**Floor-standing vacuum oven for laboratories and small production**

**Who and why**
- Materials labs, battery makers and electronics shops dry, outgas and cure parts under rough vacuum. Bench ovens are too small for their batches.

**Goods**
- At least 240 L inside.
- Three levels of trays, 600 x 500 mm, goods up to 110 mm high, 30 kg per level.
- With the levels cleared, one item 600 wide x 500 high x 500 mm deep.
- Goods visible during a run, over 200 mm square.
- Door opens at least 110 degrees.

**Performance**
- Works at up to 200 °C; reaches 150 °C, empty, within 2.5 hours.
- Pumps down to 0.02 mbar. Shut off, it rises less than 0.05 mbar in 30 minutes.
- An over-temperature cut-out, independent of the control, disconnects both live lines of the heating and needs a manual reset.
- The door's handle can be gripped bare-handed during a run.

**Must fit**
- Supply: 230 V, two live lines and earth, 20 A, hard-wired, pump included.
- The customer's pump (17 m³/h, 30 kg, up to 270 mm high, 4 A) stands inside the oven's outline. Feet on 200 x 220 or 110 x 300 mm; NEMA 6-20 plug; KF25 flange to ISO 2861.
- A spare KF25 port at the rear.
- Backfill with dry air or nitrogen by 12.7 mm tube, limited by the customer to 1 bar absolute.
- RS485 for temperature.

**Limits**
- 1100 wide x 1350 deep x 1800 mm high, door shut.
- 280 kg without pump.

**Business**
- 150 a year, middle price.
- We are an oven builder with sheet-metal, welding, machining and coating shops. Regular suppliers cover castings, forgings, mouldings, extrusions, glass, rubber, tube, electronics and catalogue parts.

**Design reasoning**

## What one atmosphere does to a box

Air pressure governs nearly everything. Inside the door's seal line, 762 x 660 mm, it pushes with 0.1013 N/mm² x 762 x 660 = 51 kN. I hold plain spans of stainless 304 to 82 MPa, two thirds of the hot proof stress.

The chamber is 711 x 610 x 610 mm, or 264 L. The single item and the trays both fit with room for hands.

| Choice | Taken | Rejected, and why |
|---|---|---|
| Chamber | Ribbed rectangular box | A cylinder round a 600 x 500 item needs a 781 mm bore. That adds 171 mm of height and leaves 5 mm under the limit |
| Walls | 2.66 mm sheet, ribs every 100 mm | A plain roof clamped on four edges needs about 13 mm. Walls and back then weigh about 210 kg of the 280 allowed |
| Pump | In a cabinet below | Beside the 965 mm case, a 200 mm wide foot pattern alone makes 1165 mm |
| Heat | Elements outside all four walls | Heated shelves need live connections through the vacuum wall, and must come out for a large item |
| Door | 6 mm plate with crossed ribs | A flat plate needs about 14 mm, 62 kg, before a window weakens it |
| Door hold | One latch | Air holds the door during a run. Several clamps only add work at each loading |

## Ribs that close into frames

A wall strip between ribs sees 0.1013 x 100² / (2 x 2.66²) = 72 MPa. Five angles, 55 mm high and 3.04 mm thick, cross each of the four walls. They are mitred and welded at the corners, so each set makes a closed frame. With 100 mm of wall, a frame's corner carries about 375 N·m on a section modulus of 5600 mm³, or 67 MPa. Six ribs stiffen the back.

Four 875 W elements pass through slots in these ribs, 20 mm off the wall. At 230 V they give 4 x 875 x (230/240)² = 3.2 kW and draw 14 A. Bright aluminium ducts, at least 40 mm of glass wool and a fan-ventilated case surround them.

The hot chamber grows about 1.4 mm outward at each of its four standoffs. M10 bolts in 14 mm holes, held by disc springs, let it slip on the case floor, over the two deck beams.

## A door that air can seat

Two pairs of ribs, 100 x 4.76 mm, cross around the window. The upright pair alone would see 38.6 N/mm x 660² / (8 x 15 400 mm³) = 136 MPa; shared between both, I estimate 80 MPa, provided the welds at the crossings are sound. That is too near 82 MPa to rest on an estimate, so the crossed ribs have to be worked out in full before release. The 12 mm tempered pane sees at most 0.287 x 0.1013 x 335² / 12² = 23 MPa.

The 6 mm FKM cord is squeezed 22% when latched, with 0.3 mm still open. Air closes the gap, and metal contact then limits the squeeze to 27%. The hinge pins run in slots with 0.5 mm inward float, so the hinges don't fight this movement.

The latch is a swinging yoke with an M12 screw. At 5 N·m it gives about 5 / (0.2 x 0.012) = 2.1 kN. Hinges and latch stand on the chamber flange, so the thin case carries no door load. Mica pads 10 mm thick slow the heat into them, and the knob is phenolic.

## Gas and vacuum from the front

A KF40 joint behind the chamber leads to a tee with the spare KF25 port. From there a 12.7 mm line runs down to a front-panel valve and on to a KF25 flange above the pump. The customer's hose joins the two. The backfill line has the same tube and valve, and passes along the heated wall before it enters. One tube size means one bending radius and one family of fittings, but it costs pumping speed, as the check shows.

## Making 150 a year

Quantities run from 150 to a few thousand pieces. Cutting, bending and machining need no dedicated tools at that level.

| Pieces | Material | Process and what it asks |
|---|---|---|
| Cabinet, case, door cover | Steel DC01, 0.76 to 1.9 mm | Laser and bend, powder coat; folded edges serve as posts |
| Chamber walls, ribs | 304, 2.66 to 3.42 mm | Laser and bend, TIG; 12.7 mm inside radius at the long corners |
| Flange, door plate | 304, finished 8 and 6 mm | Cut thicker, faced after welding, because welding distorts them |
| Ducts; shelves; clips | Aluminium 3003; 304; spring steel 301 | Laser and bend |
| Hinge and latch blocks, yoke | Steel S235, nickelled | Milled |
| Pins, latch screw; thrust cup | 303; bronze | Turned |
| Lines, KF flanges | 304 | Sawn or bent tube; turned |
| Valves | Brass C360, 303 stem, PCTFE disc | Milled and turned from bar |
| Oil tray | HDPE | Vacuum formed on one simple tool |
| Display bezel; latch cap | PA12 | Printed |

Bought: elements, glass wool, pane, seals, clamps, fittings, gauge, fan, controller with RS485, relays, thermostat, switches, filter and feet.

## Order of assembly

1. Weld and coat the cabinet; fit feet, valves and pump tee.
2. Weld the chamber with ribs, ports and rails; screw on the side and bottom ducts.
3. Lay the case floor and bottom wool on the deck, lower the chamber and bolt it from below.
4. Slide in the heaters from behind; add wool, the control probe and the case wrap.
5. Fit the electrics and control panel, leading the limit bulb up to the roof.
6. Close the rear, then connect tee, gauge and vacuum line.
7. Fit shelves, hang the glazed door, add the latch and close the access panels.

## Check against the brief

The model that follows still lacks the wider vacuum line, the relief valve, the door switch, the stronger chamber corners and the latch guard named below; all five hold up its release.

| Target | Verdict |
|---|---|
| 240 L | Met: 264 L |
| Trays and goods height | Met: shelves 699 x 597 mm, 132 mm clear between levels |
| 30 kg per level | To be tested hot: 294 N x 699 / 8 on 462 mm³ is 56 MPa in the shelf's folded edges, too much for long in aluminium, which creeps at 200 °C; so the shelves are 304, 2.28 mm thick, and their own 8 kg makes it 56 x 38 / 30 = 71 MPa of the 82 allowed, or 78 MPa with the goods on a tray 600 mm wide |
| Single item | Met: 702 mm between rails, about 588 mm under the probe clamp, 610 mm deep |
| View | Partly met: 241 mm square, through a guard grid; the upper shelf lies above this view, and there is no lamp. Question to the buyer: is that enough? |
| Door 110° | Met: 125° at the stop |
| 200 °C; 150 °C in 2.5 h | To be tested: 100 kg of steel takes about 6.5 MJ, 34 minutes at 3.2 kW before losses, door and shelves |
| 0.02 mbar | To be tested, and missed at the full leak allowed (below) |
| Rise under 0.05 mbar | To be tested |
| Cut-out | Met: a bulb thermostat drops two relays, one in each live line, until reset is pressed |
| Handle | To be tested; I estimate 70 °C at the latch's metal, which can burn, so a PA12 cap covers the yoke's end and arms behind the knob; the latch block, the catch, the screw's neck, the pin's nuts and the yoke's tail stay bare and can still burn, so they need a guard, whose shape is still to be worked out |
| 20 A | Met at 230 V: 14 + 4 + 0.3 = 18.3 A. Not shown at a tenth more: 19.7 A, but 20.4 A if the elements are 5% strong; their tolerance and the thermal breakers' rating in the warm cabinet must be settled first |
| Pump | Met, with a hose that the customer adds: both foot patterns, outlet and KF25; 309 mm between rails and vacuum line |
| Rear port; backfill; RS485 | Met: KF25; 12.7 mm tube end; rear socket |
| Size | Met: 993 mm wide as the knob turns, 1201 mm deep over the breaker buttons, 1624 mm high |
| 280 kg | To be tested: I estimate about 269 kg, steel shelves included, so the first oven gets weighed |
| Middle price | Not costed |

Trade-offs and what must change:

- **Narrow vacuum line.** Its bore is 10.3 mm over about 1.75 m. If the chamber leaks at the full 0.05 mbar in 30 minutes, pressure stalls near 0.07 mbar. Reaching 0.02 mbar this way needs a rise of about 0.01 mbar. A pump on the rear port avoids the line. Line, valve and fittings need a 22.2 mm bore: (22.2 / 10.3)³ = 10 times the flow cuts the stall to about 0.01 mbar, but ends the single tube size. A valve of this bore and the line's new bends are still to be worked out.
- **Local stress.** I estimate peaks of 120 MPa at the heater slots and 246 MPa inside the corners under the ribs, far above the span limit. The corners' peak is twice the hot proof stress, so the wall there must become thicker or its radius larger; the size is still to be worked out. Then slots and corners need a strain-gauge test.
- **No relief valve.** Levered about the hinges, the latch's 2.1 kN balances only 0.08 bar over the door, so the customer's gas limit matters. Gas shut in cold at 1 bar even reaches 473 / 293 = 1.6 bar at 200 °C. The chamber needs a relief valve that opens below 0.08 bar over atmosphere and passes the full backfill. Its size and its port are still to be worked out, from the most gas that the customer's supply can pass.
- **Seal life.** The door cord bears 205 °C for long periods. The oven can reach 220 °C, which shortens the cord's life, so the controller's set point must be capped at 200 °C.
- **No door switch.** The heaters can run with the door open. A door switch must break the controller's 12 V signal to the solid state relay, so that heating stops, and returns without a reset once the door is shut. Its place beside the hot flange and its wires' way to the control box are still to be worked out.

design.py (build123d, millimetres) builds the pieces and their assembly, and ends with product, the parts list, where each made piece names the folder of its shop programs. Part 1 of 6:

FILE: design.py
"""Floor-standing vacuum oven, 264 L, 230 V. The rear looks to -y and the door to +y; the hinges are at +x."""

import math

from build123d import *


UP, DOWN, FRONT, REAR, HINGE_SIDE, LATCH_SIDE = (0, 0, 1), (0, 0, -1), (0, 1, 0), (0, -1, 0), (1, 0, 0), (-1, 0, 0)
ABOVE, BELOW = (Align.CENTER, Align.CENTER, Align.MIN), (Align.CENTER, Align.CENTER, Align.MAX)
BOTH = (-1, 1)

# Sheet by gauge; a bend has an inside radius of one thickness, unless it has a size of its own
GA24, GA22, GA20, GA18, GA16, GA14, GA13, GA12, GA11, GA10 = 0.61, 0.76, 0.91, 1.21, 1.52, 1.9, 2.28, 2.66, 3.04, 3.42
SEAM, PUNCH_ROOM = 0.5, 78  # between flanges that meet; from a tray's corner to its short lips
SNIPE = 2  # cut from a corner that lies in another piece's bend
M3_CLEAR, M4_CLEAR, M5_CLEAR, M6_CLEAR, M8_CLEAR = 3.4, 4.5, 5.5, 6.6, 9
PANEL_HOLE, PILOT, CLINCH_HOLE = 5.2, 3.2, 5.4  # for screws across bends, for 4.2 tapping screws, for M4 clinch nuts
SLOT_W, SLOT_PITCH = 6.35, 25.4  # air slots
POINT, EDGE = 0.3, 0.5  # a drill's point over its diameter; the usual chamfer


def grid(xs, ys):
    return [(x, y) for x in xs for y in ys]


def pair(half):
    return (-half, half)


def row(pitch, count, middle=0):
    return [middle + pitch * (k - (count - 1) / 2) for k in range(count)]


# Cabinet
CAB_W, CAB_D = 914, 1003
BASE_Z, POST_Z0, POST_Z1, DECK_Z = 30, 69, 747, 783
POST_MID = (POST_Z0 + POST_Z1) / 2
RIM_LIP = 25
REAR_POST, FRONT_POST, RECESS, POST_LIP = 62.5, 49, 10, 28
RETURN = RECESS + 2 * GA20
STRIP_Z0, FASCIA_Z0 = 570, 440
STRIP_MID, FASCIA_MID = (STRIP_Z0 + POST_Z1) / 2, (FASCIA_Z0 + POST_Z1) / 2
PANEL_GAP = 1.5
REAR_PANEL_SCREWS, FRONT_PANEL_SCREWS = grid(pair(377), (86, 556)), grid(pair(392), (93, 412))  # x, z
PANEL_SLOTS, PANEL_SLOT_H, REAR_SLOT_Z, FRONT_SLOT_Z = 29, 76, 124, 119
HOSE_HOLES = grid(pair(291), (468,))  # x, z
HOSE_HOLE, WIRE_HOLE = 50.8, 22.2
LOOM_HOLE, LOOM_BORE = 28.6, 22.2  # in deck and control box: the limit bulb's gland passes beside the cables
FOOT_X, FOOT_YS = 405, (110, 975)  # the front feet stand at the very edge, against the open door's weight
FEET = grid(pair(FOOT_X), FOOT_YS)
FOOT_D, FOOT_PITCH, FOOT_TURNS = 12, 1.75, 7
FOOT_BOSS_D, FOOT_BOSS_L, FOOT_SPIGOT, FOOT_THREAD = 22, 40, 18, 20
DECK_OPENING, OPENING_Y = (790, 350), 665  # between the beams, under the case
BASE_CHANNEL_W, BASE_CHANNEL_H = 50, POST_Z0 - BASE_Z - GA18  # level with the rim, so that the posts stand on it
CROSS_CHANNEL_W, CROSS_CHANNEL_Y = 110, 110
BEAM_W, BEAM_H, STIFFENER_D = 40, 34, 20
PUMP_Y, PUMP_STUDS, PUMP_KG = 560, grid(pair(100), pair(110)) + grid(pair(55), pair(150)), 30
PUMP_RAIL_W, PUMP_RAIL_AT = 70, 130  # two rails lead the pump's weight to the base channels
TRAY_Y, TRAY_SIZE = 315, (300, 140, 38)  # under the pump's oil box and drain plug
TRAY_WALL, TRAY_DRAFT, TRAY_ROUND = 1.8, 5, 6
BOX_W, BOX_D, BOX_Z0 = 810, 150, 545  # control box
BOX_Y, BOX_Z1 = CAB_D - GA18 - BOX_D, DECK_Z - GA20
BOX_MID = (BOX_Z0 + BOX_Z1) / 2
CASE_EARTH = (150, 260)  # x, y
DECK_WIRE_HOLES = [(250, 260), (-84, 260)]  # x, y: mains; signals, well inside the live posts of the bottom heater
BOX_WIRE_HOLES = [(345, 735), (225, 735), (-200, 735)]  # x, z: supply, heaters and fan, signals

# Case
CASE_W, CASE_Y0, CASE_Y1, CASE_Z1 = 965, 229, 1042, 1624
WRAP_Y0, FLOOR_Z = CASE_Y0 + GA20, DECK_Z + GA20
WRAP_D, WRAP_Y, CASE_MID = CASE_Y1 - WRAP_Y0, (WRAP_Y0 + CASE_Y1) / 2, (DECK_Z + CASE_Z1) / 2
AXIS_Z = 1193  # of chamber, door and port
MOUTH_W, MOUTH_H = 816, 714  # the opening in which the door sits
REAR_LIP, FOOT_LIP, REVEAL_D, REVEAL_LIP = 18, 22, 42, 12
TRIM_W, TRIM_Y, TRIM_SCREWS = 20, 1000, grid(row(165, 5), (4,))  # the bright strips over and under the flange; screws: x, y from their middle
SHEET_EDGE = 8.5  # from the case's outside to the rear sheet's screws
SHEET_XS, SHEET_ZS = row(214.5, 5), row(184, 5, CASE_MID - 1.5)
FLOOR_NUTS, WRAP_NUTS = grid(SHEET_XS, (DECK_Z + SHEET_EDGE,)), grid(SHEET_XS, (CASE_Z1 - SHEET_EDGE,)) + grid(pair(CASE_W / 2 - SHEET_EDGE), SHEET_ZS)
SHEET_SCREWS = FLOOR_NUTS + WRAP_NUTS  # x, z
WRAP_SCREWS = grid(pair(CASE_W / 2 - 12), row(330, 3, WRAP_Y))  # x, y
CASE_SLOTS, CASE_SLOT_H, CASE_SLOT_Z = 17, 48, 1588
SILL_VENTS, SILL_VENT_SIZE, SILL_VENT_Y = row(282, 3), (105, 22), 1020
PORT_PLATE, PORT_SCREWS = 101, grid((8, 43), pair(42.5))  # each half's screws

# Chamber
ROOM_W, ROOM_H, ROOM_D = 711, 610, 610
WALL, RIB_T = GA12, GA11
COVE = 12.7  # inside radius of the long corners, round which the ribs' moment passes
SHELL_W, SHELL_H, SHELL_R = ROOM_W + 2 * WALL, ROOM_H + 2 * WALL, COVE + WALL
FACE_Y, FLANGE_W, FLANGE_H, FLANGE_T = 998, 806, 704, 8  # faced from 9.53 after welding
BACK_Y, SHELL_L = FACE_Y - ROOM_D, ROOM_D - FLANGE_T
RIB_H, RIB_LIP, RIB_STEPS, RIB_SCREW = 55, 22, row(100, 5, 300), 235  # steps count from the back wall
END_STEPS, WOOL_STEPS = (RIB_STEPS[0], RIB_STEPS[-1]), RIB_STEPS[1::2]  # the ribs that carry the ducts, and the insulation
RIB_SCREW_IN = 15  # from the heel
SLING_HOLE, SLING_AT = 16, 290  # in the long ribs, for the hoist's shackles
BACK_RIB_XS, BACK_RIB_LIP, BACK_RIB_T = row(102, 6), 30, GA10
BACK_BAR_L, BACK_BAR_HOLE, BACK_BAR_UP = 580, 32, 33  # the holes let the ducts' air over the back wall
STANDOFF_X, STANDOFF_YS = 330, (450, 928)
STANDOFF_D, STANDOFF_BORE, STANDOFF_BOLT, STANDOFF_THREAD = 25, 19, 10, 18
STANDOFF_HOLE, SLIP_WASHER = STANDOFF_BOLT + 4, (30, 10.5, 2.5)  # each foot slips 1.4 outward as the chamber heats
SLIP_SPRING, SLIP_SPRING_H = (20, 10.2, 1.1), 1.25  # a disc spring, 1.55 high when free, holds it down with 1.4 kN
SOLE_W, SOLE_IN, SOLE_T = 55, 7.5, 6.35  # a plate between each standoff and the wall
STANDOFFS, STANDOFF_L = grid(pair(STANDOFF_X), STANDOFF_YS), AXIS_Z - SHELL_H / 2 - SOLE_T - FLOOR_Z
BAY_L = SHELL_L - RIB_STEPS[-1] - RIB_T  # between the front rib and the flange
BAY_STEPS = (RIB_STEPS[0] - BAY_L / 2, SHELL_L - BAY_L / 2)
GUSSET_T, GUSSET_HS, LATCH_GUSSET = 6.35, (37, 44), 35  # behind the flange's ears: heights at rib and flange
PORT_BRACE_H = 60
PROBE_D, PROBE_MID, PROBE_PITCH, PROBE_DROP, BOSS_L = 4.8, -112, 30, 14, 100  # drop: from the roof; the glands stand outside the insulation
PROBES = grid(row(-PROBE_PITCH, 2, PROBE_MID), (AXIS_Z + ROOM_H / 2 - PROBE_DROP,))  # x, z: control, limit
SEAT_W, SEAT_L, SEAT_STEP, STRAP_W = 44, 30, 75, 12  # both probes are clamped to the roof, under a bend of its heater
BOSS_D, BOSS_SPIGOT, BOSS_BORE, GLAND_D, GLAND_THREAD, GLAND_DRILL = 16, 12, 5.5, 10, 11, 65  # M10x1
EARTH_POST, EARTH_POST_D, EARTH_POST_L, EARTH_POST_END = (112, 930), 12, 102, 12  # x, z
HEATER_D, HEATER_IN, HEATER_OUT = 8, 130, 170  # sheath, and its legs from the wall's middle
HEATER_OFF, HEATER_SLOT = 20, (50, 9)  # it hangs clear of the wall in slots of the ribs, and heats by radiation and the duct's air
HEATER_POST, HEATER_BEND = 10, 18
HEATER_TAIL, HEATER_LOOP, HEATER_NOSE = -108, 80, 562  # from the back wall
HEATER_SCREW, LUG_W, LUG_T = 192, 16, 1.5  # its two lugs are screwed to ears of the back wall
DUCT_X, DUCT_Z = SHELL_W / 2 + RIB_H + 2 * GA24, SHELL_H / 2 + RIB_H + GA24  # outside of the ducts, from the axis
DUCT_Y0, DUCT_Y1 = BACK_Y - WALL - RIB_H, FACE_Y - FLANGE_T - 1
DUCT_Y, DUCT_LIP = (DUCT_Y0 + DUCT_Y1) / 2, 11  # the lip closes a duct against the flange
WOOL, WOOL_Y1 = 40, DUCT_Y1 - 4
WOOL_TUBE, WOOL_TUBE_WALL, WOOL_WASHER = 6, 0.8, (30, 4.3, 1)  # the insulation's screws tighten on tubes
BACK_SCREW, SADDLE_OFF, TIE_H = 260, 18, 5
LOOM_X, FAR_X, PROBE_X, CROSS_X = (BACK_RIB_XS[k] + math.copysign(RIB_SCREW_IN, BACK_RIB_XS[k]) for k in (5, 0, 2, 3))  # the ribs that carry wires
BACK_SCREWS = grid((LOOM_X, FAR_X, PROBE_X, CROSS_X), pair(BACK_SCREW)) + grid((LOOM_X, PROBE_X), (0,))
SADDLE_TURNS = (180, 180, 0, 0, 180, -90, 90, -90, 180, 180)  # the side of each screw on which the wires pass
WOOL_L, WOOL_Y = WOOL_Y1 - DUCT_Y0 + WOOL, (WOOL_Y1 + DUCT_Y0 - WOOL) / 2

# Shelves
SHELF_W, SHELF_D, SHELF_EDGE, SHELF_ZS, SHELF_KG = 699, 597, 18, (1026, 1176, 1326), 34
SHELF_Y = BACK_Y + 4 + SHELF_D / 2
RAIL_W, RAIL_H, RAIL_L, RAIL_YS = 19, 4.5, 570, (470, 915)  # 1.5 clear of the shelves, which grow with heat while vacuum draws the walls in
RAIL_PITCH, RAIL_SLOTS, RAIL_SLOT = 25, 21, (8, 3)
CLIP_W, CLIP_REACH, CLIP_DROP = 14, 48, GA13 + GA22  # drop: from a shelf's top to the slot that carries it
CLIP_SPRUNG = 8  # the V is formed so many degrees wider than it sits
SHELF_TRAVEL = RAIL_YS[0] - CLIP_W / 2 - (SHELF_Y - SHELF_D / 2 + GA13)  # then its rear edge meets the rear clips, and it is lifted out

# Door
DOOR_W, DOOR_H, DOOR_Y1, COVER_D = 805, 702, 1118, 110
DOOR_GAP = 0.3  # latched; air pressure closes it, and the plate's face is the gasket's stop
DOOR_Y0, PLATE_W, PLATE_H, PLATE_T = FACE_Y + DOOR_GAP, 802, 699, 6  # faced from 7.94 after welding
PLATE_Y1 = DOOR_Y0 + PLATE_T
CORD, GROOVE_W, CORD_SEATED = 6, 7.6, 4.7  # both gaskets are squeezed 22%
GROOVE_IN, GROOVE_DEEP = CORD / 2 - 0.1, CORD_SEATED - DOOR_GAP  # from a cord's middle to the inner wall; the door's groove
DOVETAIL_MOUTH, DOVETAIL_ANGLE, DROP_HOLE = 5.4, 60, 11
DOVETAIL_FLOOR = DOVETAIL_MOUTH + 2 * GROOVE_DEEP / math.tan(math.radians(DOVETAIL_ANGLE))
DOVETAIL = [(-DOVETAIL_MOUTH / 2, 0), (DOVETAIL_MOUTH / 2, 0), (DOVETAIL_FLOOR / 2, GROOVE_DEEP), (-DOVETAIL_FLOOR / 2, GROOVE_DEEP)]
DOOR_SEAL, WINDOW_SEAL = (762, 660, 40), (305, 305, 38)  # middle lines: width, height, corner radius
SEAL_RUNS = [side / 2 - DOOR_SEAL[2] - DROP_HOLE for side in DOOR_SEAL[:2]]  # half of each dovetail's length
DROP_HOLES = grid(pair(SEAL_RUNS[0]), pair(DOOR_SEAL[1] / 2)) + grid(pair(DOOR_SEAL[0] / 2), pair(SEAL_RUNS[1]))
SIGHT, SIGHT_R, FRAME_SIGHT = 279, 25, 241
PANE, PANE_T, CUSHION_T, PAD_T, FRAME_W = 335, 12, 1.5, 1.5, 368
PANE_SEAT, PANE_SEAT_R, PANE_SEAT_DEEP = 372, 16, 1  # milled flat after welding, in one set-up with the gasket's groove
WINDOW_GROOVE_Z = PLATE_T - PANE_SEAT_DEEP + CUSHION_T - CORD_SEATED
GLAZING = CUSHION_T + PANE_T + PAD_T - 0.2  # the spacers let the frame squeeze its pad
SPACER_D, SPACER_WALL, SLEEVE_D = 10, 1.2, 12  # the sleeves centre the pane
STUD_AT = (PANE + SLEEVE_D) / 2 - 0.3
WINDOW_STUDS = grid(pair(STUD_AT), pair(95)) + grid(pair(95), pair(STUD_AT))
DOOR_RIB_AT, DOOR_RIB_H, DOOR_RIB_END, DOOR_RIB_T, CROSS_RIB_L, UPRIGHT_RIB_L = 198, 100, 30, 4.76, 780, 660  # 80 MPa at 1 bar
EDGE_RIB_L, EDGE_RIB_H, EDGE_RIB_T, EDGE_RIB_TOP, TAIL_H = 600, 55, 4.76, 240, 15  # they spread the pull of latch and hinges
DOOR_WOOL, DOOR_WOOL_T, ROD_L, ROD_UPS = 122, 50, 660, (20, 30)
WOOL_AT = DOOR_RIB_AT + (DOOR_RIB_T + DOOR_WOOL) / 2
GRID_CELL, GRID_PITCH, GRID_CELLS = 25.4, 28.6, 10
TUNNEL_W, TUNNEL_D = 292, 93  # from the cover to 2.5 short of the hot window frame
DOOR_SLOTS, DOOR_SLOT_L, DOOR_SLOT_ROWS = 30, 28, (24, 56)
BRACKET_L, COVER_SCREW_XS, COVER_SCREW_UP = 20, row(220, 3), 15  # a narrow tab to each screw, so that little heat reaches the cover

# Hinges and latch
HINGE_X, HINGE_Y, HINGE_SPAN, DOOR_SWING = 435.5, 1056, 558, 125
HINGE_ZS = row(HINGE_SPAN, 2, AXIS_Z)
BLOCK_W, BLOCK_T, PIN_D, PIN_PLAY, PIN_END = 38, 12, 10, 0.04, 8.5
HINGE_SLOT, HINGE_FLOAT = PIN_D + 0.1, (-0.5, 0.7)  # the pins slide in as air pressure seats the door, and out as the gasket springs back
BLOCK_PAD_W, BLOCK_PAD_T = 20, 10  # rigid mica under each screw keeps the flange's heat from hinges and latch
BLOCK_Y = FACE_Y + BLOCK_PAD_T
HINGE_BLOCK_H, HINGE_GAP, HINGE_LUGS, HINGE_SCREW = 72, 18.5, 40, 28  # a washer locates the upper leaf; the lower floats 2.8, as the flange outgrows the door
LEAF_T, LEAF_EYE, LEAF_HEEL, HEEL_STOP = 12.7, 14, (15, 19), 16  # the heel's flat meets the floor between the lugs
BUSH_D, BUSH_L, BUSH_RIM = 16, 12, 3
LEAF_UP = BUSH_RIM - HINGE_GAP / 2  # from a hinge's middle to its leaf's underside
LATCH_X, LATCH_Y, LATCH_SWING = -431, 1058, 90
LATCH_BLOCK_H, LATCH_GAP, LATCH_LUGS, LATCH_FLOOR, LATCH_SCREW = 130, 38, 66, 30, 55
BLOCK_SCREWS = [(HINGE_X, z + dz) for z in HINGE_ZS for dz in pair(HINGE_SCREW)] + grid((LATCH_X,), row(2 * LATCH_SCREW, 2, AXIS_Z))
YOKE_W, YOKE_H, YOKE_THROAT, YOKE_REACH = 26, 92, 56, 78
YOKE_GAP, YOKE_ROOT, YOKE_ROUND = LATCH_LUGS + 0.3, 3, 5
CAP_T, CAP_L, CAP_PLAY = 1.5, 56, 0.1  # the yoke's plastic cap: swung out, it stays 1.4 clear of the case
HINGE_PIN_L, LATCH_PIN_L = HINGE_LUGS + 0.1, YOKE_H - 0.1  # between the shoulders: the hinge's nuts seat on these, the latch's clamp the yoke
STOP_D, KNOB_PIN_D, DOWEL_GRIP = 6, 4, 0.02  # the dowels' holes are reamed under size
YOKE_STOPS = grid(pair(10), (-(YOKE_W + STOP_D) / 2,))
CATCH_T, CATCH_FACE, DIMPLE = 19.05, 30, 2  # its face from the yoke's pin
CUP_D, CUP_H, DIMPLE_D = 15, 6, 12  # the bronze cup under the screw, with 1.75 each way for the flange's growth
KNOB_D, KNOB_H, KNOB_ARM, KNOB_UP, KNOB_PIN = 160, 47, 30, 56, 7  # up: from the screw's tip to the hub
LATCH_D, LATCH_PITCH, LATCH_TURNS, LATCH_FREE = 12, 1.75, 13, 8  # turns: in all, and to free the yoke
DOG_D, DOG_L, KNOB_BORE, KNOB_SPIGOT = 8.5, 8, 10, 22  # the screw's two ends
RETAINER_D, RETAINER_T, RETAINER_UP = 7, 0.9, YOKE_THROAT - CATCH_FACE + DIMPLE - LATCH_TURNS * LATCH_PITCH  # its upper face meets the yoke

# Plumbing
KF16, KF25, KF40 = (30, 17.2, 18), (40, 26.2, 28), (55, 41.2, 42)  # ISO 2861: outside, recess, O-ring's bore
KF_RIM, KF_RECESS, KF_WEB, KF_SLOPE = 3, 2.5, 3.9, math.tan(math.radians(15))
SOCKET_L, SOCKET_PLAY = 5, 0.1  # of a tube in its weld socket
KF_L = 12.7
KF_SEAT = KF_L - SOCKET_L  # from a weld flange's face to the tube's end
PORT_D, PORT_WALL, LINE_D, LINE_WALL, LINE_BEND = 25.4, 1.6, 12.7, 1.2, 38
PORT_Y, TEE_ARM, TEE_DROP, TEE_HUB = 200, 66.5, 36.5, 28
TEE_Y = PORT_Y - KF_WEB - TEE_ARM
DOWN_Z = AXIS_Z - TEE_DROP - KF_WEB  # the down tube's flange
UNION_Z, UNION_SEAT, RUN_Z, GAUGE_STUB = 640, 14, 385, 50
VENT_OFF, VENT_Y, VENT_JOINT_Z, VENT_HOLE = 20, 362, 640, 34  # off: from the chamber's wall
VENT_X, INLET_Y, INLET_Z, ELBOW_SEAT = -SHELL_W / 2 - VENT_OFF, 945, 929, 8  # where the gas enters
ELBOW_D, ELBOW_BORE, ELBOW_DRILL, BRANCH_HOLE = 25, 10, VENT_OFF + 5, 20
INLET_STUB, PUMP_STUB, FITTING_SEAT = 75, 35, 12  # seat: from a valve's face to the tube's end
RUN_ASIDE = 120  # the vacuum line passes the pump's flange on the side away from the pump
HANGER_W, HANGER_UP, HANGER_SCREW = 60, 66, 20  # from the pump tee up to the control box

# Valves: heights count outward from the fascia's face
VALVE_XS, VALVE_Z = (155, 308), 499  # vacuum, vent
HANGER_SCREWS = grid(row(2 * HANGER_SCREW, 2, VALVE_XS[0]), (VALVE_Z + HANGER_UP,))  # x, z
STEM_D, VALVE_PITCH, VALVE_TURNS, STEM_THREAD, STEM_TOP = 8, 1, 4, (13.5, -2), 34
BONNET_NECK, BONNET_HEX, BONNET_END, BONNET_SEAL, BONNET_NUT = 16, 6, -19, 1.5, 4
BONNET_FLATS, BONNET_D, BONNET_TOP, GLAND_BORE, GLAND_TOP = 27, 20, 11, 10, 1
STEM_SEAL_AT, STEM_GROOVE = -13, (7.6, 2)  # the O-ring is squeezed 20%, below the thread and its grease
VALVE_TOP = -GA18 - BONNET_HEX - BONNET_SEAL
VALVE_W, VALVE_DROP, VALVE_L, VALVE_SEAT, VALVE_SIDE = 28, 24, 54, 36, 25
VALVE_ROOM, VALVE_THREAD, VALVE_BORE, VALVE_CONE = 18.5, 13, 9.5, 11.5  # the seat is a cone of 90 degrees
DISC_D, DISC_T, DISC_NOSE, DISC_SHANK, DISC_NECK = 13, 3, 9, 6, 4
DISC_PIN, DISC_PIN_UP, DISC_PLAY = (2, 6), 3.2, 0.2  # the disc swivels on the stem, kept by a pin in its neck
G38, G38_PITCH, G38_CORE, G38_THREAD, G38_DRILL = 16.66, 1.337, 15.5, 10, 12.5  # ISO 228
STEM_TIP, STEM_HEAD, TIP_DRILL = VALVE_TOP - VALVE_SEAT + (DISC_D - VALVE_CONE) / 2 + DISC_T, 9, 6.5
WHEEL_D, WHEEL_UP, WHEEL_H = 46, 20, 24
WHEEL_HUB, WHEEL_BORE, WHEEL_DEEP, WHEEL_SCREW, STEM_FLAT = 18, 6, 16, 5, 2.4

# The three bent lines, by their corners
VALVE_SIDE_Y, VALVE_END_Y = CAB_D + VALVE_TOP - VALVE_SIDE, CAB_D + VALVE_TOP - VALVE_L - FITTING_SEAT
PUMP_TEE_Y = VALVE_END_Y - PUMP_STUB - TEE_ARM + KF_SEAT
VACUUM_LINE = [
    (0, TEE_Y, UNION_Z - UNION_SEAT), (0, TEE_Y, RUN_Z), (VALVE_XS[0] + RUN_ASIDE, VALVE_SIDE_Y, RUN_Z),
    (VALVE_XS[0], VALVE_SIDE_Y, RUN_Z), (VALVE_XS[0], VALVE_SIDE_Y, VALVE_Z - VALVE_DROP - FITTING_SEAT),
]
VENT_LINE = [(VALVE_XS[1], VALVE_END_Y, VALVE_Z), (VALVE_XS[1], VENT_Y, VALVE_Z), (VENT_X, VENT_Y, VALVE_Z), (VENT_X, VENT_Y, VENT_JOINT_Z - KF_WEB / 2 - KF_SEAT)]
VENT_RISER = [(VENT_X, INLET_Y - ELBOW_SEAT, INLET_Z), (VENT_X, VENT_Y, INLET_Z), (VENT_X, VENT_Y, VENT_JOINT_Z + KF_WEB / 2 + KF_SEAT)]

# Fan
FAN_Z, FAN_W, FAN_T, FAN_BORE, FAN_HUB, FAN_SCREWS = 1522, 120, 38, 115, 48, grid(pair(52.5), pair(52.5))
FAN_BUSH, FAN_LEAD_X = (78, 1467), 42  # x, z; where the cord leaves the frame's lower edge
CORD_HOLE, CORD_FLATS, FAN_CORD = 10, 9, 4.7  # the flats keep the bushing from turning
GUARD_RINGS, GUARD_WIRE = row(14, 8, 66), 1.8

# Service strip: x, z
JBOX_X, JBOX_Z, JBOX_W, JBOX_D, JBOX_T, JBOX_SCREW = -293.5, 658.5, 102, 54, 1.5, 43
GRIP_D, GRIP_PITCH, GRIP_THREAD, GRIP_NUT = 16, 1.5, 6, (19, 2.8)  # the cable gland in the box's floor; its locknut: flats, height
GRIP_FLATS, GRIP_HEX, GRIP_H, SUPPLY_BUNDLE = 18, 5, 21, 8.6  # behind the box it closes on the three supply leads
FILTER_X, FILTER_Z, FILTER_SPAN = -148.5, 657.5, 104
FILTER_SCREWS = grid(row(FILTER_SPAN, 2, FILTER_X), (FILTER_Z,))
BREAKERS, BREAKER_NECK = grid((-33,), (682, 631)), 11
DATA_X, DATA_Z, DATA_PLATE, DATA_SOCKET_UP, DATA_SCREW_DOWN = 316, 700, (76, 41), 5, 12
HOOD_X, HOOD_W, HOOD_H, HOOD_D, HOOD_LIP = -172, 380, 140, 105, 20  # the cover behind the strip
HOOD_STUDS, HOOD_WIRE_X = grid(pair(HOOD_W / 2 + 10), pair(45)), -20

# Control panel: x, z
CONTROL_W, CONTROL_H, CONTROL_Z = 802, 146, 634
CONTROL_SCREWS = grid(row(375, 3), pair(67))
ROCKERS, DIAL, RESET, CONTROLLER, DISPLAY = grid((307, 256), (632,)), (15, 660), (15, 593), (-117, 629), (-271, 629)
ROCKER_CUT, CONTROLLER_CUT, DISPLAY_CUT = (22.2, 30.2), (92, 45), (76, 30)
ROCKER_TABS = grid(pair(5.5), pair(8))  # supply on the upper pair; the lamp lies across the lower pair, with the load
DIAL_TICKS, DIAL_SWEEP, DIAL_SCREW, ROCKER_THROW, RESET_TRAVEL = 11, 270, 14, 16, 2.5
BEZEL, LENS, DISPLAY_KEYS = (96, 50, 9), (48, 22, 2), grid(pair(31), pair(8.5))
BOARD, BOARD_GAP, BOARD_SCREWS = (100, 60, 1.6), 6, grid(pair(43), pair(20))
BOARD_ROUND, BOARD_HOLE = 2, 3.2

# On the control box's wall: x
GEAR_Z, DIN_X, DIN_L, RELAY_XS, RELAY_SCREW, SSR_X, SUPPLY_X, SUPPLY_SCREW = 634, 288, 140, (175, 110), 30, 30, -290, 38
TERMINAL_W, TERMINAL_H, MOUTHS = 8.2, 72, (20, 34)  # mouths: where wires enter, from the wall
INNER, OUTER = MOUTHS[:1], MOUTHS[1:]
TERMINAL_XS = row(-TERMINAL_W, 14, DIN_X)  # the first and last are end stops
PE_X, NET_XS, FUSE_XS = TERMINAL_XS[1] - TERMINAL_W / 2, TERMINAL_XS[3:9], TERMINAL_XS[9:13]
SINK_W, SINK_L, SINK_H, SINK_BASE, SINK_SCREWS, SSR_SCREW = 102, 100, 40, 8, grid(pair(33), pair(38)), 23.8
FIN_PITCH, FINS, FIN_ROOT, FIN_TIP = 11, 10, 3, 1.8
GEAR_SCREWS = grid(row(DIN_L - 16, 2, DIN_X), (0,)) + grid(RELAY_XS, pair(RELAY_SCREW)) + grid(row(2 * SUPPLY_SCREW, 2, SUPPLY_X), (0,))
OUTLET_X, OUTLET_Y, OUTLET_D, OUTLET_SCREWS = -35, 905, 44, grid(pair(27), (0,))  # NEMA 6-20R

# Wiring
MAINS_X, HEAT_X, SIGNAL_X = (x for x, z in BOX_WIRE_HOLES)
DECK_TIE_XS, FLOOR_TIE_YS = row(140, 3, 40), row(125, 3, OPENING_Y)
FLOOR_SADDLES = grid([x - SADDLE_OFF for x, z in BOX_WIRE_HOLES], FLOOR_TIE_YS)  # x, y
TRUNK_Y, TRUNK_XS = 940, (235, 165, 95, 50, -60, -200)  # along the control box's floor
EARTH_X, EARTH_Z, RING_T = -218, 615, 1.6  # the main earth stud; two ring terminals' thickness
EARTH_STUD_L, EARTH_WASHER_T, EARTH_NUT_H = 16, 0.6, 4.7
BOND_X, BOND_Y, BOND_Z = 400, 262, 860  # the earth studs of rear sheet and wrap, well below the heaters' posts


# ---------------------------------------------------------------- Shapes that many pieces share


def at(x, y, z, out=UP, turn=0):
    """A place whose z points along out, with its y upright where it can be."""
    across = HINGE_SIDE if out in (UP, DOWN) else Vector(UP).cross(Vector(out))
    return Plane((x, y, z), across, out).location * Rot(0, 0, turn)


def leg(length, bend, span=None, way=1):
    """One leg of a flange: outside length, from and to along its bend, the same for its flat, and way -1 to bend back."""
    return length, bend, span or bend, way


def flange(side, edge, t, *legs):
    """Legs folded square, one after the other, down from a flat under z = 0. side: degrees from +x; edge: to the first leg's outside."""
    corner, heading = Vector(edge - t / 2, -t / 2), Vector(1, 0)
    with BuildPart() as folded:
        for k, (length, bend, span, way) in enumerate(legs):
            onward = Vector(heading.Y, -heading.X) * way
            centre = corner + (onward - heading) * 1.5 * t
            with BuildSketch(Plane.XZ.offset(-bend[1])):
                with Locations(centre):
                    Circle(2 * t)
                    Circle(t, mode=Mode.SUBTRACT)
                with Locations(centre + (heading - onward) * 1.5 * t):
                    Rectangle(3 * t, 3 * t, mode=Mode.INTERSECT)
            extrude(amount=bend[1] - bend[0])
            straight = length - (2 if k == len(legs) - 1 else 4) * t
            with BuildSketch(Plane.XZ.offset(-span[1])):
                with Locations(corner + onward * (1.5 * t + straight / 2)):
                    Rectangle(*((straight, t) if k % 2 else (t, straight)))
            extrude(amount=span[1] - span[0])
            corner, heading = corner + onward * (length - t), onward
    return folded.part.rotate(Axis.Z, side)


def pan(w, h, depth, t, lip=0):
    """A tray with its outer face on z = 0 and four walls folded down, with lips turned in. The lips along y stop short of the brake's punch."""
    with BuildPart() as tray:
        Box(w - 4 * t, h - 4 * t, t, align=BELOW)
        for side in (0, 90, 180, 270):
            edge, half, short, back = (h / 2, w / 2, 0, 2 * t) if side % 180 else (w / 2, h / 2, t + SEAM, PUNCH_ROOM)
            add(flange(side, edge, t, leg(depth, pair(half - 2 * t), pair(half - short)), *([leg(lip, pair(half - back))] if lip else [])))
        if lip:
            with Locations(*[(x, y, -depth) for x, y in grid(pair((w - t) / 2), pair((h - PUNCH_ROOM - SEAM) / 2))]):
                Box(t, PUNCH_ROOM - 2 * t - SEAM, 2 * t, align=ABOVE)
    return tray.part


def channel(w, length, depth, t, short=0):
    """A channel along y, its back on z = 0 and its legs down. The back may stop short of their ends."""
    with BuildPart() as section:
        Box(w - 4 * t, length - 2 * short, t, align=BELOW)
        add([flange(side, w / 2, t, leg(depth, pair(length / 2 - short), pair(length / 2))) for side in (0, 180)])
    return section.part


def strut(w, room, depth, t, short=SNIPE):
    """A channel whose legs are welded between two walls, clear of their bends."""
    with BuildPart() as section:
        add(channel(w, room - SEAM, depth, t, short))
        chamfer(section.edges().filter_by(Axis.X).group_by(Axis.Z)[0], SNIPE)
    return section.part


def angle(w, length, depth, t):
    """An angle along y with its heel on the y axis: one leg toward +x under z = 0, the other down."""
    with BuildPart() as section:
        with Locations((w / 2 + t, 0)):
            Box(w - 2 * t, length, t, align=BELOW)
        add(flange(180, 0, t, leg(depth, pair(length / 2))))
    return section.part


def holes(d, points, depth=8):
    """Drills along z, to subtract: depth is shared out to both sides of each point."""
    with BuildPart() as drills:
        with Locations(*points):
            Cylinder(d / 2, depth)
    return drills.part


def turned(*profile):
    """A solid round z from (diameter, z) corners; a third number chamfers that corner."""
    with BuildPart() as body:
        with BuildSketch(Plane.XZ) as section:
            with BuildLine():
                Polyline(*[(corner[0] / 2, corner[1]) for corner in profile], close=True)
            make_face()
            for d, z, size in [corner for corner in profile if len(corner) == 3]:
                chamfer(section.vertices().sort_by_distance((d / 2, z))[0], size)
        revolve(axis=Axis.Z)
    return body.part


def hexagon(flats, z0, z1):
    with BuildPart() as prism:
        with BuildSketch(Plane.XY.offset(z0)):
            RegularPolygon(flats / 2, 6, major_radius=False)
        extrude(amount=z1 - z0)
    return prism.part


def bent(points, radius, d, wall=0):
    """Rod or tube through the corner points, bent at one radius."""
    with BuildPart() as tube:
        with BuildLine() as path:
            FilletPolyline(*points, radius=radius)
        with BuildSketch(Plane(points[0], z_dir=Vector(points[1]) - Vector(points[0]))):
            Circle(d / 2)
            if wall:
                Circle(d / 2 - wall, mode=Mode.SUBTRACT)
        sweep(path=path.wire())
    return tube.part


def sleeve(d, bore, length):
    with BuildPart() as ring:
        Cylinder(d / 2, length, align=ABOVE)
        Cylinder(bore / 2, length, align=ABOVE, mode=Mode.SUBTRACT)
    return ring.part


# ---------------------------------------------------------------- Standard fasteners


def make_pan_screw(d, length, head, high, point=0.0):
    with BuildPart() as screw:
        Cylinder(head / 2, high, align=ABOVE)
        fillet(screw.edges().sort_by(Axis.Z)[-1], 0.55 * high)
        add(turned((0, 0), (d, 0), (d, (point or 0.12 * d) - length), ((0.2 if point else 0.78) * d, -length), (0, -length)))
        with Locations(Location((0, 0, high)), Location((0, 0, high), (0, 0, 90))):
            Box(0.5 * head, 0.2 * d, high, mode=Mode.SUBTRACT)  # cross recess
    return screw.part


def make_cap_screw(d, length, head, key):
    with BuildPart() as screw:
        add(turned((0, d), (0.9 * head, d), (head, 0.9 * d), (head, 0), (d, 0), (d, 0.6 - length), (d - 1.2, -length), (0, -length)))
        add(hexagon(key, 0.45 * d, d), mode=Mode.SUBTRACT)
    return screw.part


def make_hex_screw(d, length, flats, high):
    with BuildPart() as screw:
        add(hexagon(flats, 0, high))
        add(turned((0, 0), (d, 0), (d, 0.6 - length), (d - 1.2, -length), (0, -length)))
    return screw.part


def make_nut(d, flats, high):
    with BuildPart() as nut:
        add(hexagon(flats, 0, high))
        add(turned((d, 0), (flats - 0.2, 0), (1.2 * flats, 0.06 * flats), (1.2 * flats, high - 0.06 * flats), (flats - 0.2, high), (d, high)), mode=Mode.INTERSECT)
    return nut.part


def make_dome_nut():
    with BuildPart() as nut:
        Cylinder(6.15, 16, align=ABOVE)
        fillet(nut.edges().sort_by(Axis.Z)[-1], 5.9)
        add(hexagon(13, 0, 6.4))
        Cylinder(4, 9.6, align=ABOVE, mode=Mode.SUBTRACT)
    return nut.part


def make_clinch_nut():
    return turned((4, -0.9), (CLINCH_HOLE, -0.9), (CLINCH_HOLE, 0), (7.9, 0), (7.9, 2), (4, 2))


def make_weld_stud(d, length):
    return turned((0, 0), (d + 1.5, 0), (d + 1.5, 0.8), (d - 0.6, 0.8), (d - 0.6, 1.2), (d, 1.2), (d, length - 0.5), (d - 1, length), (0, length))


def make_dowel(d, length):
    return turned((0, 0), (0.8 * d, 0), (d, 0.1 * d), (d, length - 0.1 * d), (0.8 * d, length), (0, length))


def make_o_ring(bore, cord):
    with BuildPart() as ring:
        Torus((bore + cord) / 2, cord / 2)
    return ring.part


def make_snap_bushing(hole, bore, rim):
    """Its rim lies on z = 0, and its barb catches behind sheet of up to 18 gauge."""
    grip = -GA18 - 0.05
    with BuildPart() as bushing:
        add(turned((bore, 2), (rim, 2), (rim, 0), (hole - 0.1, 0), (hole - 0.1, grip), (hole + 0.9, grip), (hole - 1, -10), (hole - 3, -10), (hole - 3, 0), (bore, 0)))
        fillet(bushing.edges().group_by(Axis.Z)[-1], 1)
    return bushing.part


# ---------------------------------------------------------------- Cabinet


def make_base_pan():
    with BuildPart() as base:
        add(pan(CAB_D, CAB_W, POST_Z0 - BASE_Z, GA18, RIM_LIP), rotation=(0, 0, 90))  # the channels drop in beside the short lips
        add(holes(FOOT_D + 1, [(x, CAB_D / 2 - y) for x, y in FEET]), mode=Mode.SUBTRACT)
    return base.part


def make_base_channel():
    with BuildPart() as stiffener:
        add(strut(BASE_CHANNEL_W, CAB_D - 2 * GA18, BASE_CHANNEL_H, GA14, short=0))
        add(holes(FOOT_SPIGOT + 0.3, [(0, y - CAB_D / 2) for y in FOOT_YS]), mode=Mode.SUBTRACT)
    return stiffener.part


def make_cross_channel():
    return channel(CROSS_CHANNEL_W, 2 * FOOT_X - BASE_CHANNEL_W - 2 * SEAM, BASE_CHANNEL_H, GA18)


def make_pump_rail():
    """Welded to the pan and between the base channels. The pump's middle is toward -x."""
    with BuildPart() as rail:
        add(channel(PUMP_RAIL_W, 2 * FOOT_X - BASE_CHANNEL_W - 0.1, BASE_CHANNEL_H, GA14))
        add(holes(6, [(y - PUMP_RAIL_AT, x) for x, y in PUMP_STUDS if y > 0]), mode=Mode.SUBTRACT)
    return rail.part


def make_foot_boss():
    """Stands on the base pan, with its spigot through the channel's back."""
    shoulder, top = BASE_CHANNEL_H - GA14, FOOT_BOSS_L
    outside = [(FOOT_BOSS_D, 0, EDGE), (FOOT_BOSS_D, shoulder), (FOOT_SPIGOT, shoulder), (FOOT_SPIGOT, top, EDGE)]
    return turned(*outside, (FOOT_D + 1, top), (FOOT_D + 1, FOOT_THREAD + POINT), (FOOT_D, FOOT_THREAD), (FOOT_D, 0))


def make_hinge_side_panel():
    """Its front edge is at +x. Both upright edges fold into a post, a return and the lip for an access panel."""
    half = (POST_Z1 - POST_Z0) / 2
    with BuildPart() as side:
        Box(CAB_D - 4 * GA20, 2 * half - 4 * GA20, GA20, align=BELOW)
        add([flange(way, half, GA20, leg(RIM_LIP - 3, pair(CAB_D / 2 - RETURN - 2))) for way in (90, 270)])
        for way, post, top, screws in ((1, FRONT_POST, FASCIA_Z0, FRONT_PANEL_SCREWS), (-1, REAR_POST, STRIP_Z0, REAR_PANEL_SCREWS)):
            lip = leg(POST_LIP + GA20, sorted((-way * half, way * (top - POST_MID - 1))), way=-1)
            add(flange(90 - 90 * way, CAB_D / 2, GA20, leg(post, pair(half - 2 * GA20), pair(half)), leg(RETURN, pair(half)), lip))
            add(holes(CLINCH_HOLE, [at(way * (CAB_D / 2 - RETURN), z - POST_MID, x - CAB_W / 2, HINGE_SIDE) for x, z in screws if x > 0]), mode=Mode.SUBTRACT)
    return side.part


def make_latch_side_panel():
    with BuildPart() as side:
        add(make_hinge_side_panel())
        mirror(about=Plane.YZ, mode=Mode.REPLACE)
    return side.part


def make_side_stiffener():
    """Stands in a side panel under the rear beam."""
    return strut(BEAM_W, POST_Z1 - POST_Z0 - 2 * GA20, STIFFENER_D, GA18)


def make_deck():
    with BuildPart() as deck:
        add(pan(CAB_W, CAB_D, DECK_Z - POST_Z1, GA20, RIM_LIP))
        with Locations((0, -CAB_D / 2)):
            for d, points in ((HOSE_HOLE, [(0, TEE_Y)]), (VENT_HOLE, [(VENT_X, VENT_Y)]), (STANDOFF_HOLE, STANDOFFS), (LOOM_HOLE, DECK_WIRE_HOLES), (WIRE_HOLE, [CASE_EARTH])):
                add(holes(d, points), mode=Mode.SUBTRACT)
        with BuildSketch(Plane((0, OPENING_Y - CAB_D / 2, 0))):
            RectangleRounded(*DECK_OPENING, 20)
        extrude(amount=-GA20, mode=Mode.SUBTRACT)
    return deck.part


def make_deck_beam():
    """Carries two of the chamber's standoffs across to the sides."""
    with BuildPart() as beam:
        add(strut(BEAM_W, CAB_W - 2 * GA20, BEAM_H, GA14))
        add(holes(STANDOFF_HOLE, grid((0,), pair(STANDOFF_X))), mode=Mode.SUBTRACT)
    return beam.part


def make_service_strip():
    corners = [(JBOX_X + x, JBOX_Z + z) for x, z in grid(pair(JBOX_SCREW), pair(JBOX_SCREW))]
    with BuildPart() as strip:
        add(pan(CAB_W - 2 * REAR_POST, POST_Z1 - STRIP_Z0, RETURN, GA18))
        with BuildSketch(Plane((0, -STRIP_MID, 0))):
            with Locations((JBOX_X, JBOX_Z)):
                Rectangle(2 * JBOX_SCREW, 2 * JBOX_SCREW)
            with Locations(*corners):
                Circle(5.5, mode=Mode.SUBTRACT)  # ears for the box's screws
            with Locations((DATA_X, DATA_Z + DATA_SOCKET_UP)):
                RectangleRounded(36, 16, 2)
        extrude(amount=-GA18, mode=Mode.SUBTRACT)
        with Locations((0, -STRIP_MID)):
            for d, points in ((M4_CLEAR, corners + FILTER_SCREWS), (BREAKER_NECK + 0.3, BREAKERS), (PILOT, [(DATA_X, DATA_Z - DATA_SCREW_DOWN)])):
                add(holes(d, points), mode=Mode.SUBTRACT)
    return strip.part


def make_fascia():
    with BuildPart() as fascia:
        add(pan(CAB_W - 2 * FRONT_POST, POST_Z1 - FASCIA_Z0, RETURN, GA18))
        with BuildSketch():
            with Locations((0, CONTROL_Z - FASCIA_MID)):
                RectangleRounded(CONTROL_W - 40, CONTROL_H - 28, 4)
        extrude(amount=-GA18, mode=Mode.SUBTRACT)
        with Locations((0, CONTROL_Z - FASCIA_MID)):
            add(holes(CLINCH_HOLE, CONTROL_SCREWS), mode=Mode.SUBTRACT)
        add(holes(BONNET_NECK + 0.4, [(-x, VALVE_Z - FASCIA_MID) for x in VALVE_XS]), mode=Mode.SUBTRACT)
    return fascia.part


def make_control_box():
    """Back wall, floor and ends of the box behind the control panel; the deck is its roof."""
    w, h = BOX_W / 2, (BOX_Z1 - BOX_Z0) / 2
    across, upright = pair(w - 2 * GA18), pair(h - 2 * GA18)
    with BuildPart() as box:
        Box(2 * w - 4 * GA18, 2 * h - 4 * GA18, GA18, align=BELOW)
        add(flange(270, h, GA18, leg(BOX_D, across), leg(16, across, way=-1)))
        add(flange(90, h, GA18, leg(18, across)))
        add([flange(side, w, GA18, leg(BOX_D - RIM_LIP, upright)) for side in (0, 180)])
        with Locations(*[(0, h, BOX_Y - y) for y in row(BEAM_W - GA14, 2, STANDOFF_YS[1])]):
            Box(BOX_W, 2 * BEAM_H + 2, 4, mode=Mode.SUBTRACT)  # for the front beam's legs
        with Locations((0, -BOX_MID)):
            add([holes(LOOM_HOLE, BOX_WIRE_HOLES), holes(CLINCH_HOLE, HANGER_SCREWS)], mode=Mode.SUBTRACT)
        with Locations((0, GEAR_Z - BOX_MID)):
            add(holes(PILOT, GEAR_SCREWS), mode=Mode.SUBTRACT)
        with Locations((SSR_X, GEAR_Z - BOX_MID)):
            Box(49, 64, 8, mode=Mode.SUBTRACT)  # the relay reaches through to its heat sink
            add(holes(M4_CLEAR, SINK_SCREWS), mode=Mode.SUBTRACT)
        with Locations(at(OUTLET_X, -h, BOX_Y - OUTLET_Y, REAR)):
            add(holes(OUTLET_D + 0.6, [(0, 0)]), mode=Mode.SUBTRACT)
            add(holes(PILOT, OUTLET_SCREWS), mode=Mode.SUBTRACT)
    return box.part


def access_panel(post, top, slots, screws, hoses=()):
    """Its origin is the middle of the opening's lower edge."""
    with BuildPart() as panel:
        with BuildSketch(Plane((0, -POST_Z0, 0))):
            with Locations((0, (POST_Z0 + top) / 2)):
                RectangleRounded(CAB_W - 2 * post - 2 * PANEL_GAP, top - POST_Z0 - 2 * PANEL_GAP, 4)
            with Locations(*grid(row(SLOT_PITCH, PANEL_SLOTS), (slots,))):
                Rectangle(SLOT_W, PANEL_SLOT_H, mode=Mode.SUBTRACT)
            with Locations(*screws):
                Circle(PANEL_HOLE / 2, mode=Mode.SUBTRACT)
            for hose in hoses:
                with Locations(hose):
                    Circle(HOSE_HOLE / 2, mode=Mode.SUBTRACT)
        extrude(amount=-GA20)
    return panel.part


def make_rear_access_panel():
    return access_panel(REAR_POST, STRIP_Z0, REAR_SLOT_Z, REAR_PANEL_SCREWS, HOSE_HOLES)


def make_front_access_panel():
    return access_panel(FRONT_POST, FASCIA_Z0, FRONT_SLOT_Z, FRONT_PANEL_SCREWS)


def make_pump_stud():
    return turned((0, 0), (6, 0), (6, 24.4), (4.8, 25), (0, 25))


def tray_form(inset, past=0):
    """The tray as a solid, so far inside its outer skin, and running so far past its rim."""
    w, length, deep = TRAY_SIZE
    with BuildPart() as form:
        with BuildSketch(Plane.XY.offset(-inset)):
            RectangleRounded(w - 2 * inset, length - 2 * inset, 3 * TRAY_ROUND - inset)
        extrude(amount=inset - deep - past, taper=-TRAY_DRAFT)
        fillet(form.edges().group_by(Axis.Z)[-1], TRAY_ROUND - inset)
    return form.part


def make_oil_tray():
    """Vacuum formed, so without a seam. Its underside is on z = 0 and its rim below."""
    with BuildPart() as tray:
        add(tray_form(0))
        add(tray_form(TRAY_WALL), mode=Mode.SUBTRACT)
    return tray.part


def make_foot_stud():
    out = -FOOT_PITCH * FOOT_TURNS
    with BuildPart() as stud:
        add(turned((0, out + 50), (10, out + 50), (12, out + 49), (12, out), (10, out), (10, -24), (18, -24), (18, -27), (0, -27)))
        add(hexagon(19, out - 6, out))
    return stud.part


def make_foot_pad():
    return turned((0, -BASE_Z), (48, -BASE_Z), (50, 1 - BASE_Z), (50, -25), (46, -23), (26, -20), (24, -19), (10, -19), (10, -24), (18, -24), (18, -27), (0, -27))


# ---------------------------------------------------------------- Case


def make_case_floor():
    """Its underside is on z = 0 and its rear toward +y. The front flange is the sill under the door."""
    with BuildPart() as floor:
        Box(CASE_W, WRAP_D - 4 * GA20, GA20, align=BELOW)
        add(flange(270, WRAP_D / 2, GA20, leg(AXIS_Z - MOUTH_H / 2 - DECK_Z, pair(CASE_W / 2))))
        add(flange(90, WRAP_D / 2, GA20, leg(REAR_LIP, pair(CASE_W / 2 - FOOT_LIP - 1))))
        add(holes(CLINCH_HOLE, [at(x, WRAP_D / 2, DECK_Z - z, FRONT) for x, z in FLOOR_NUTS]), mode=Mode.SUBTRACT)
        with Locations(at(0, WRAP_Y, 0, DOWN)):
            for d, points in ((VENT_HOLE, [(VENT_X, VENT_Y)]), (STANDOFF_HOLE, STANDOFFS), (LOOM_HOLE + 6, DECK_WIRE_HOLES), (PANEL_HOLE, WRAP_SCREWS)):
                add(holes(d, points), mode=Mode.SUBTRACT)
            add([holes(M5_CLEAR, [CASE_EARTH]), holes(PILOT, FLOOR_SADDLES)], mode=Mode.SUBTRACT)
            with Locations(*grid(SILL_VENTS, (SILL_VENT_Y,))):
                Box(*SILL_VENT_SIZE, 4, mode=Mode.SUBTRACT)
    return floor.part


def make_case_wrap():
    """Top and both sides in one sheet, its top on z = 0, with flanges that meet in mitres."""
    high, jamb, head = CASE_Z1 - FLOOR_Z, (CASE_W - MOUTH_W) / 2, CASE_Z1 - AXIS_Z - MOUTH_H / 2
    corner = 2 * (GA20 + SEAM)
    across, along = pair(CASE_W / 2 - corner), pair(WRAP_D / 2 - 2 * GA20)
    with BuildPart() as wrap:
        add(flange(0, CASE_W / 2, GA20, leg(high, along), leg(FOOT_LIP, along)))
        with Locations(at(CASE_W / 2, 0, 0, HINGE_SIDE)):
            add(flange(0, WRAP_D / 2, GA20, leg(jamb, (SEAM - head - MOUTH_H, -corner))))
            add(flange(180, WRAP_D / 2, GA20, leg(REAR_LIP, (corner, high - 2 * GA20))))
        mirror(about=Plane.YZ)
        Box(CASE_W - 4 * GA20, WRAP_D - 4 * GA20, GA20, align=BELOW)
        add([flange(90, WRAP_D / 2, GA20, leg(head, across)), flange(270, WRAP_D / 2, GA20, leg(REAR_LIP, across))])
        with Locations(*[at(sx * (CASE_W - jamb) / 2, sy * (WRAP_D - GA20) / 2, -jamb / 2, REAR, 45 * sx) for sx, sy in grid(BOTH, BOTH)]):
            Box(1.6 * jamb, 2 * SEAM, GA20, mode=Mode.SUBTRACT)
        with BuildSketch(Plane(at(0, WRAP_D / 2, -CASE_Z1, REAR))):
            with Locations(*grid(row(2 * SLOT_PITCH, CASE_SLOTS), (CASE_SLOT_Z,))):
                Rectangle(SLOT_W, CASE_SLOT_H)
            with Locations(*grid((HINGE_X - 10,), HINGE_ZS)):
                Rectangle(BLOCK_W + 25, HINGE_BLOCK_H + 5)
            with Locations((LATCH_X + 10, AXIS_Z)):
                Rectangle(BLOCK_W + 29, LATCH_BLOCK_H + 7)
        extrude(amount=GA20, mode=Mode.SUBTRACT)
        add(holes(CLINCH_HOLE, [at(x, -WRAP_D / 2, z - CASE_Z1, REAR) for x, z in WRAP_NUTS]), mode=Mode.SUBTRACT)
        add(holes(CLINCH_HOLE, [(x, y - WRAP_Y, -high) for x, y in WRAP_SCREWS]), mode=Mode.SUBTRACT)
    return wrap.part

def reveal(length, notches=(), notch=0):
    """Lines the door's opening, notched where a hinge or the latch comes through."""
    with BuildPart() as lining:
        add(angle(REVEAL_LIP, length, REVEAL_D, GA20))
        for y in notches:
            with Locations((0, y)):
                Box(3 * REVEAL_LIP, notch, 8 * GA20, mode=Mode.SUBTRACT)
    return lining.part


def make_cross_reveal():
    with BuildPart() as lining:
        add(reveal(MOUTH_W - 1))
        add(holes(PILOT, [at(0, x, TRIM_Y + y - CASE_Y1 + GA20, HINGE_SIDE) for x, y in TRIM_SCREWS]), mode=Mode.SUBTRACT)
    return lining.part


def make_reveal_trim():
    """Covers the gap between the painted reveal and the duct, beside the hot flange."""
    with BuildPart() as trim:
        with BuildSketch():
            RectangleRounded(FLANGE_W, TRIM_W, 2)
            with Locations(*TRIM_SCREWS):
                Circle(PANEL_HOLE / 2, mode=Mode.SUBTRACT)
        extrude(amount=GA24)
    return trim.part


def make_hinge_reveal():
    return reveal(MOUTH_H - 2, pair(HINGE_SPAN / 2), HINGE_BLOCK_H + 5)


def make_latch_reveal():
    return reveal(MOUTH_H - 2, (0,), LATCH_BLOCK_H + 7)


def make_rear_sheet():
    port_screws = [(side * x, AXIS_Z + z) for side in BOTH for x, z in PORT_SCREWS]
    with BuildPart() as sheet:
        with BuildSketch():
            RectangleRounded(CASE_W - 2, CASE_Z1 - DECK_Z - 2, 2)
        extrude(amount=-GA20)
        with Locations((0, -CASE_MID)):
            for d, points in ((PANEL_HOLE, SHEET_SCREWS), (PILOT, port_screws), (KF40[0] + 5, [(0, AXIS_Z)]), (FAN_BORE, [(0, FAN_Z)])):
                add(holes(d, points), mode=Mode.SUBTRACT)
        with BuildSketch(Plane((FAN_BUSH[0], FAN_BUSH[1] - CASE_MID, 0))):
            Circle(CORD_HOLE / 2)
            Rectangle(2 * CORD_HOLE, CORD_FLATS, mode=Mode.INTERSECT)
        extrude(amount=-GA20, mode=Mode.SUBTRACT)
        with Locations((0, FAN_Z - CASE_MID)):
            add(holes(CLINCH_HOLE, FAN_SCREWS), mode=Mode.SUBTRACT)
    return sheet.part


def make_port_plate():
    """One of two halves that close round the port tube, behind its flange."""
    with BuildPart() as plate:
        with BuildSketch():
            RectangleRounded(PORT_PLATE, PORT_PLATE, 3)
            split(bisect_by=Plane.YZ.offset(SEAM / 2))
            Circle(PORT_D / 2 + 2, mode=Mode.SUBTRACT)
            with Locations(*PORT_SCREWS):
                Circle(PANEL_HOLE / 2, mode=Mode.SUBTRACT)
        extrude(amount=GA18)
    return plate.part


# ---------------------------------------------------------------- Chamber, heaters and shelves


def make_chamber_top():
    """The roof and half of each side wall, along y; its outside is on z = 0."""
    with BuildPart() as half:
        with BuildSketch(Plane.XZ):
            with Locations((0, -SHELL_H / 2)):
                RectangleRounded(SHELL_W, SHELL_H, SHELL_R)
                RectangleRounded(ROOM_W, ROOM_H, COVE, mode=Mode.SUBTRACT)
            Rectangle(2 * SHELL_W, SHELL_H, mode=Mode.INTERSECT)
        extrude(amount=SHELL_L / 2, both=True)
    return half.part


def make_chamber_bottom():
    """Its rear is toward +y."""
    with BuildPart() as half:
        add(make_chamber_top())
        add(holes(LINE_D + 0.2, [at(-ROOM_W / 2, BACK_Y + SHELL_L / 2 - INLET_Y, AXIS_Z - SHELL_H / 2 - INLET_Z, LATCH_SIDE)]), mode=Mode.SUBTRACT)
    return half.part


def round_walls(half, off):
    """Eight places about the chamber's axis: so far to both sides of each wall's middle, and so far off the wall."""
    return grid(pair(half), pair(SHELL_H / 2 + off)) + grid(pair(SHELL_W / 2 + off), pair(half))
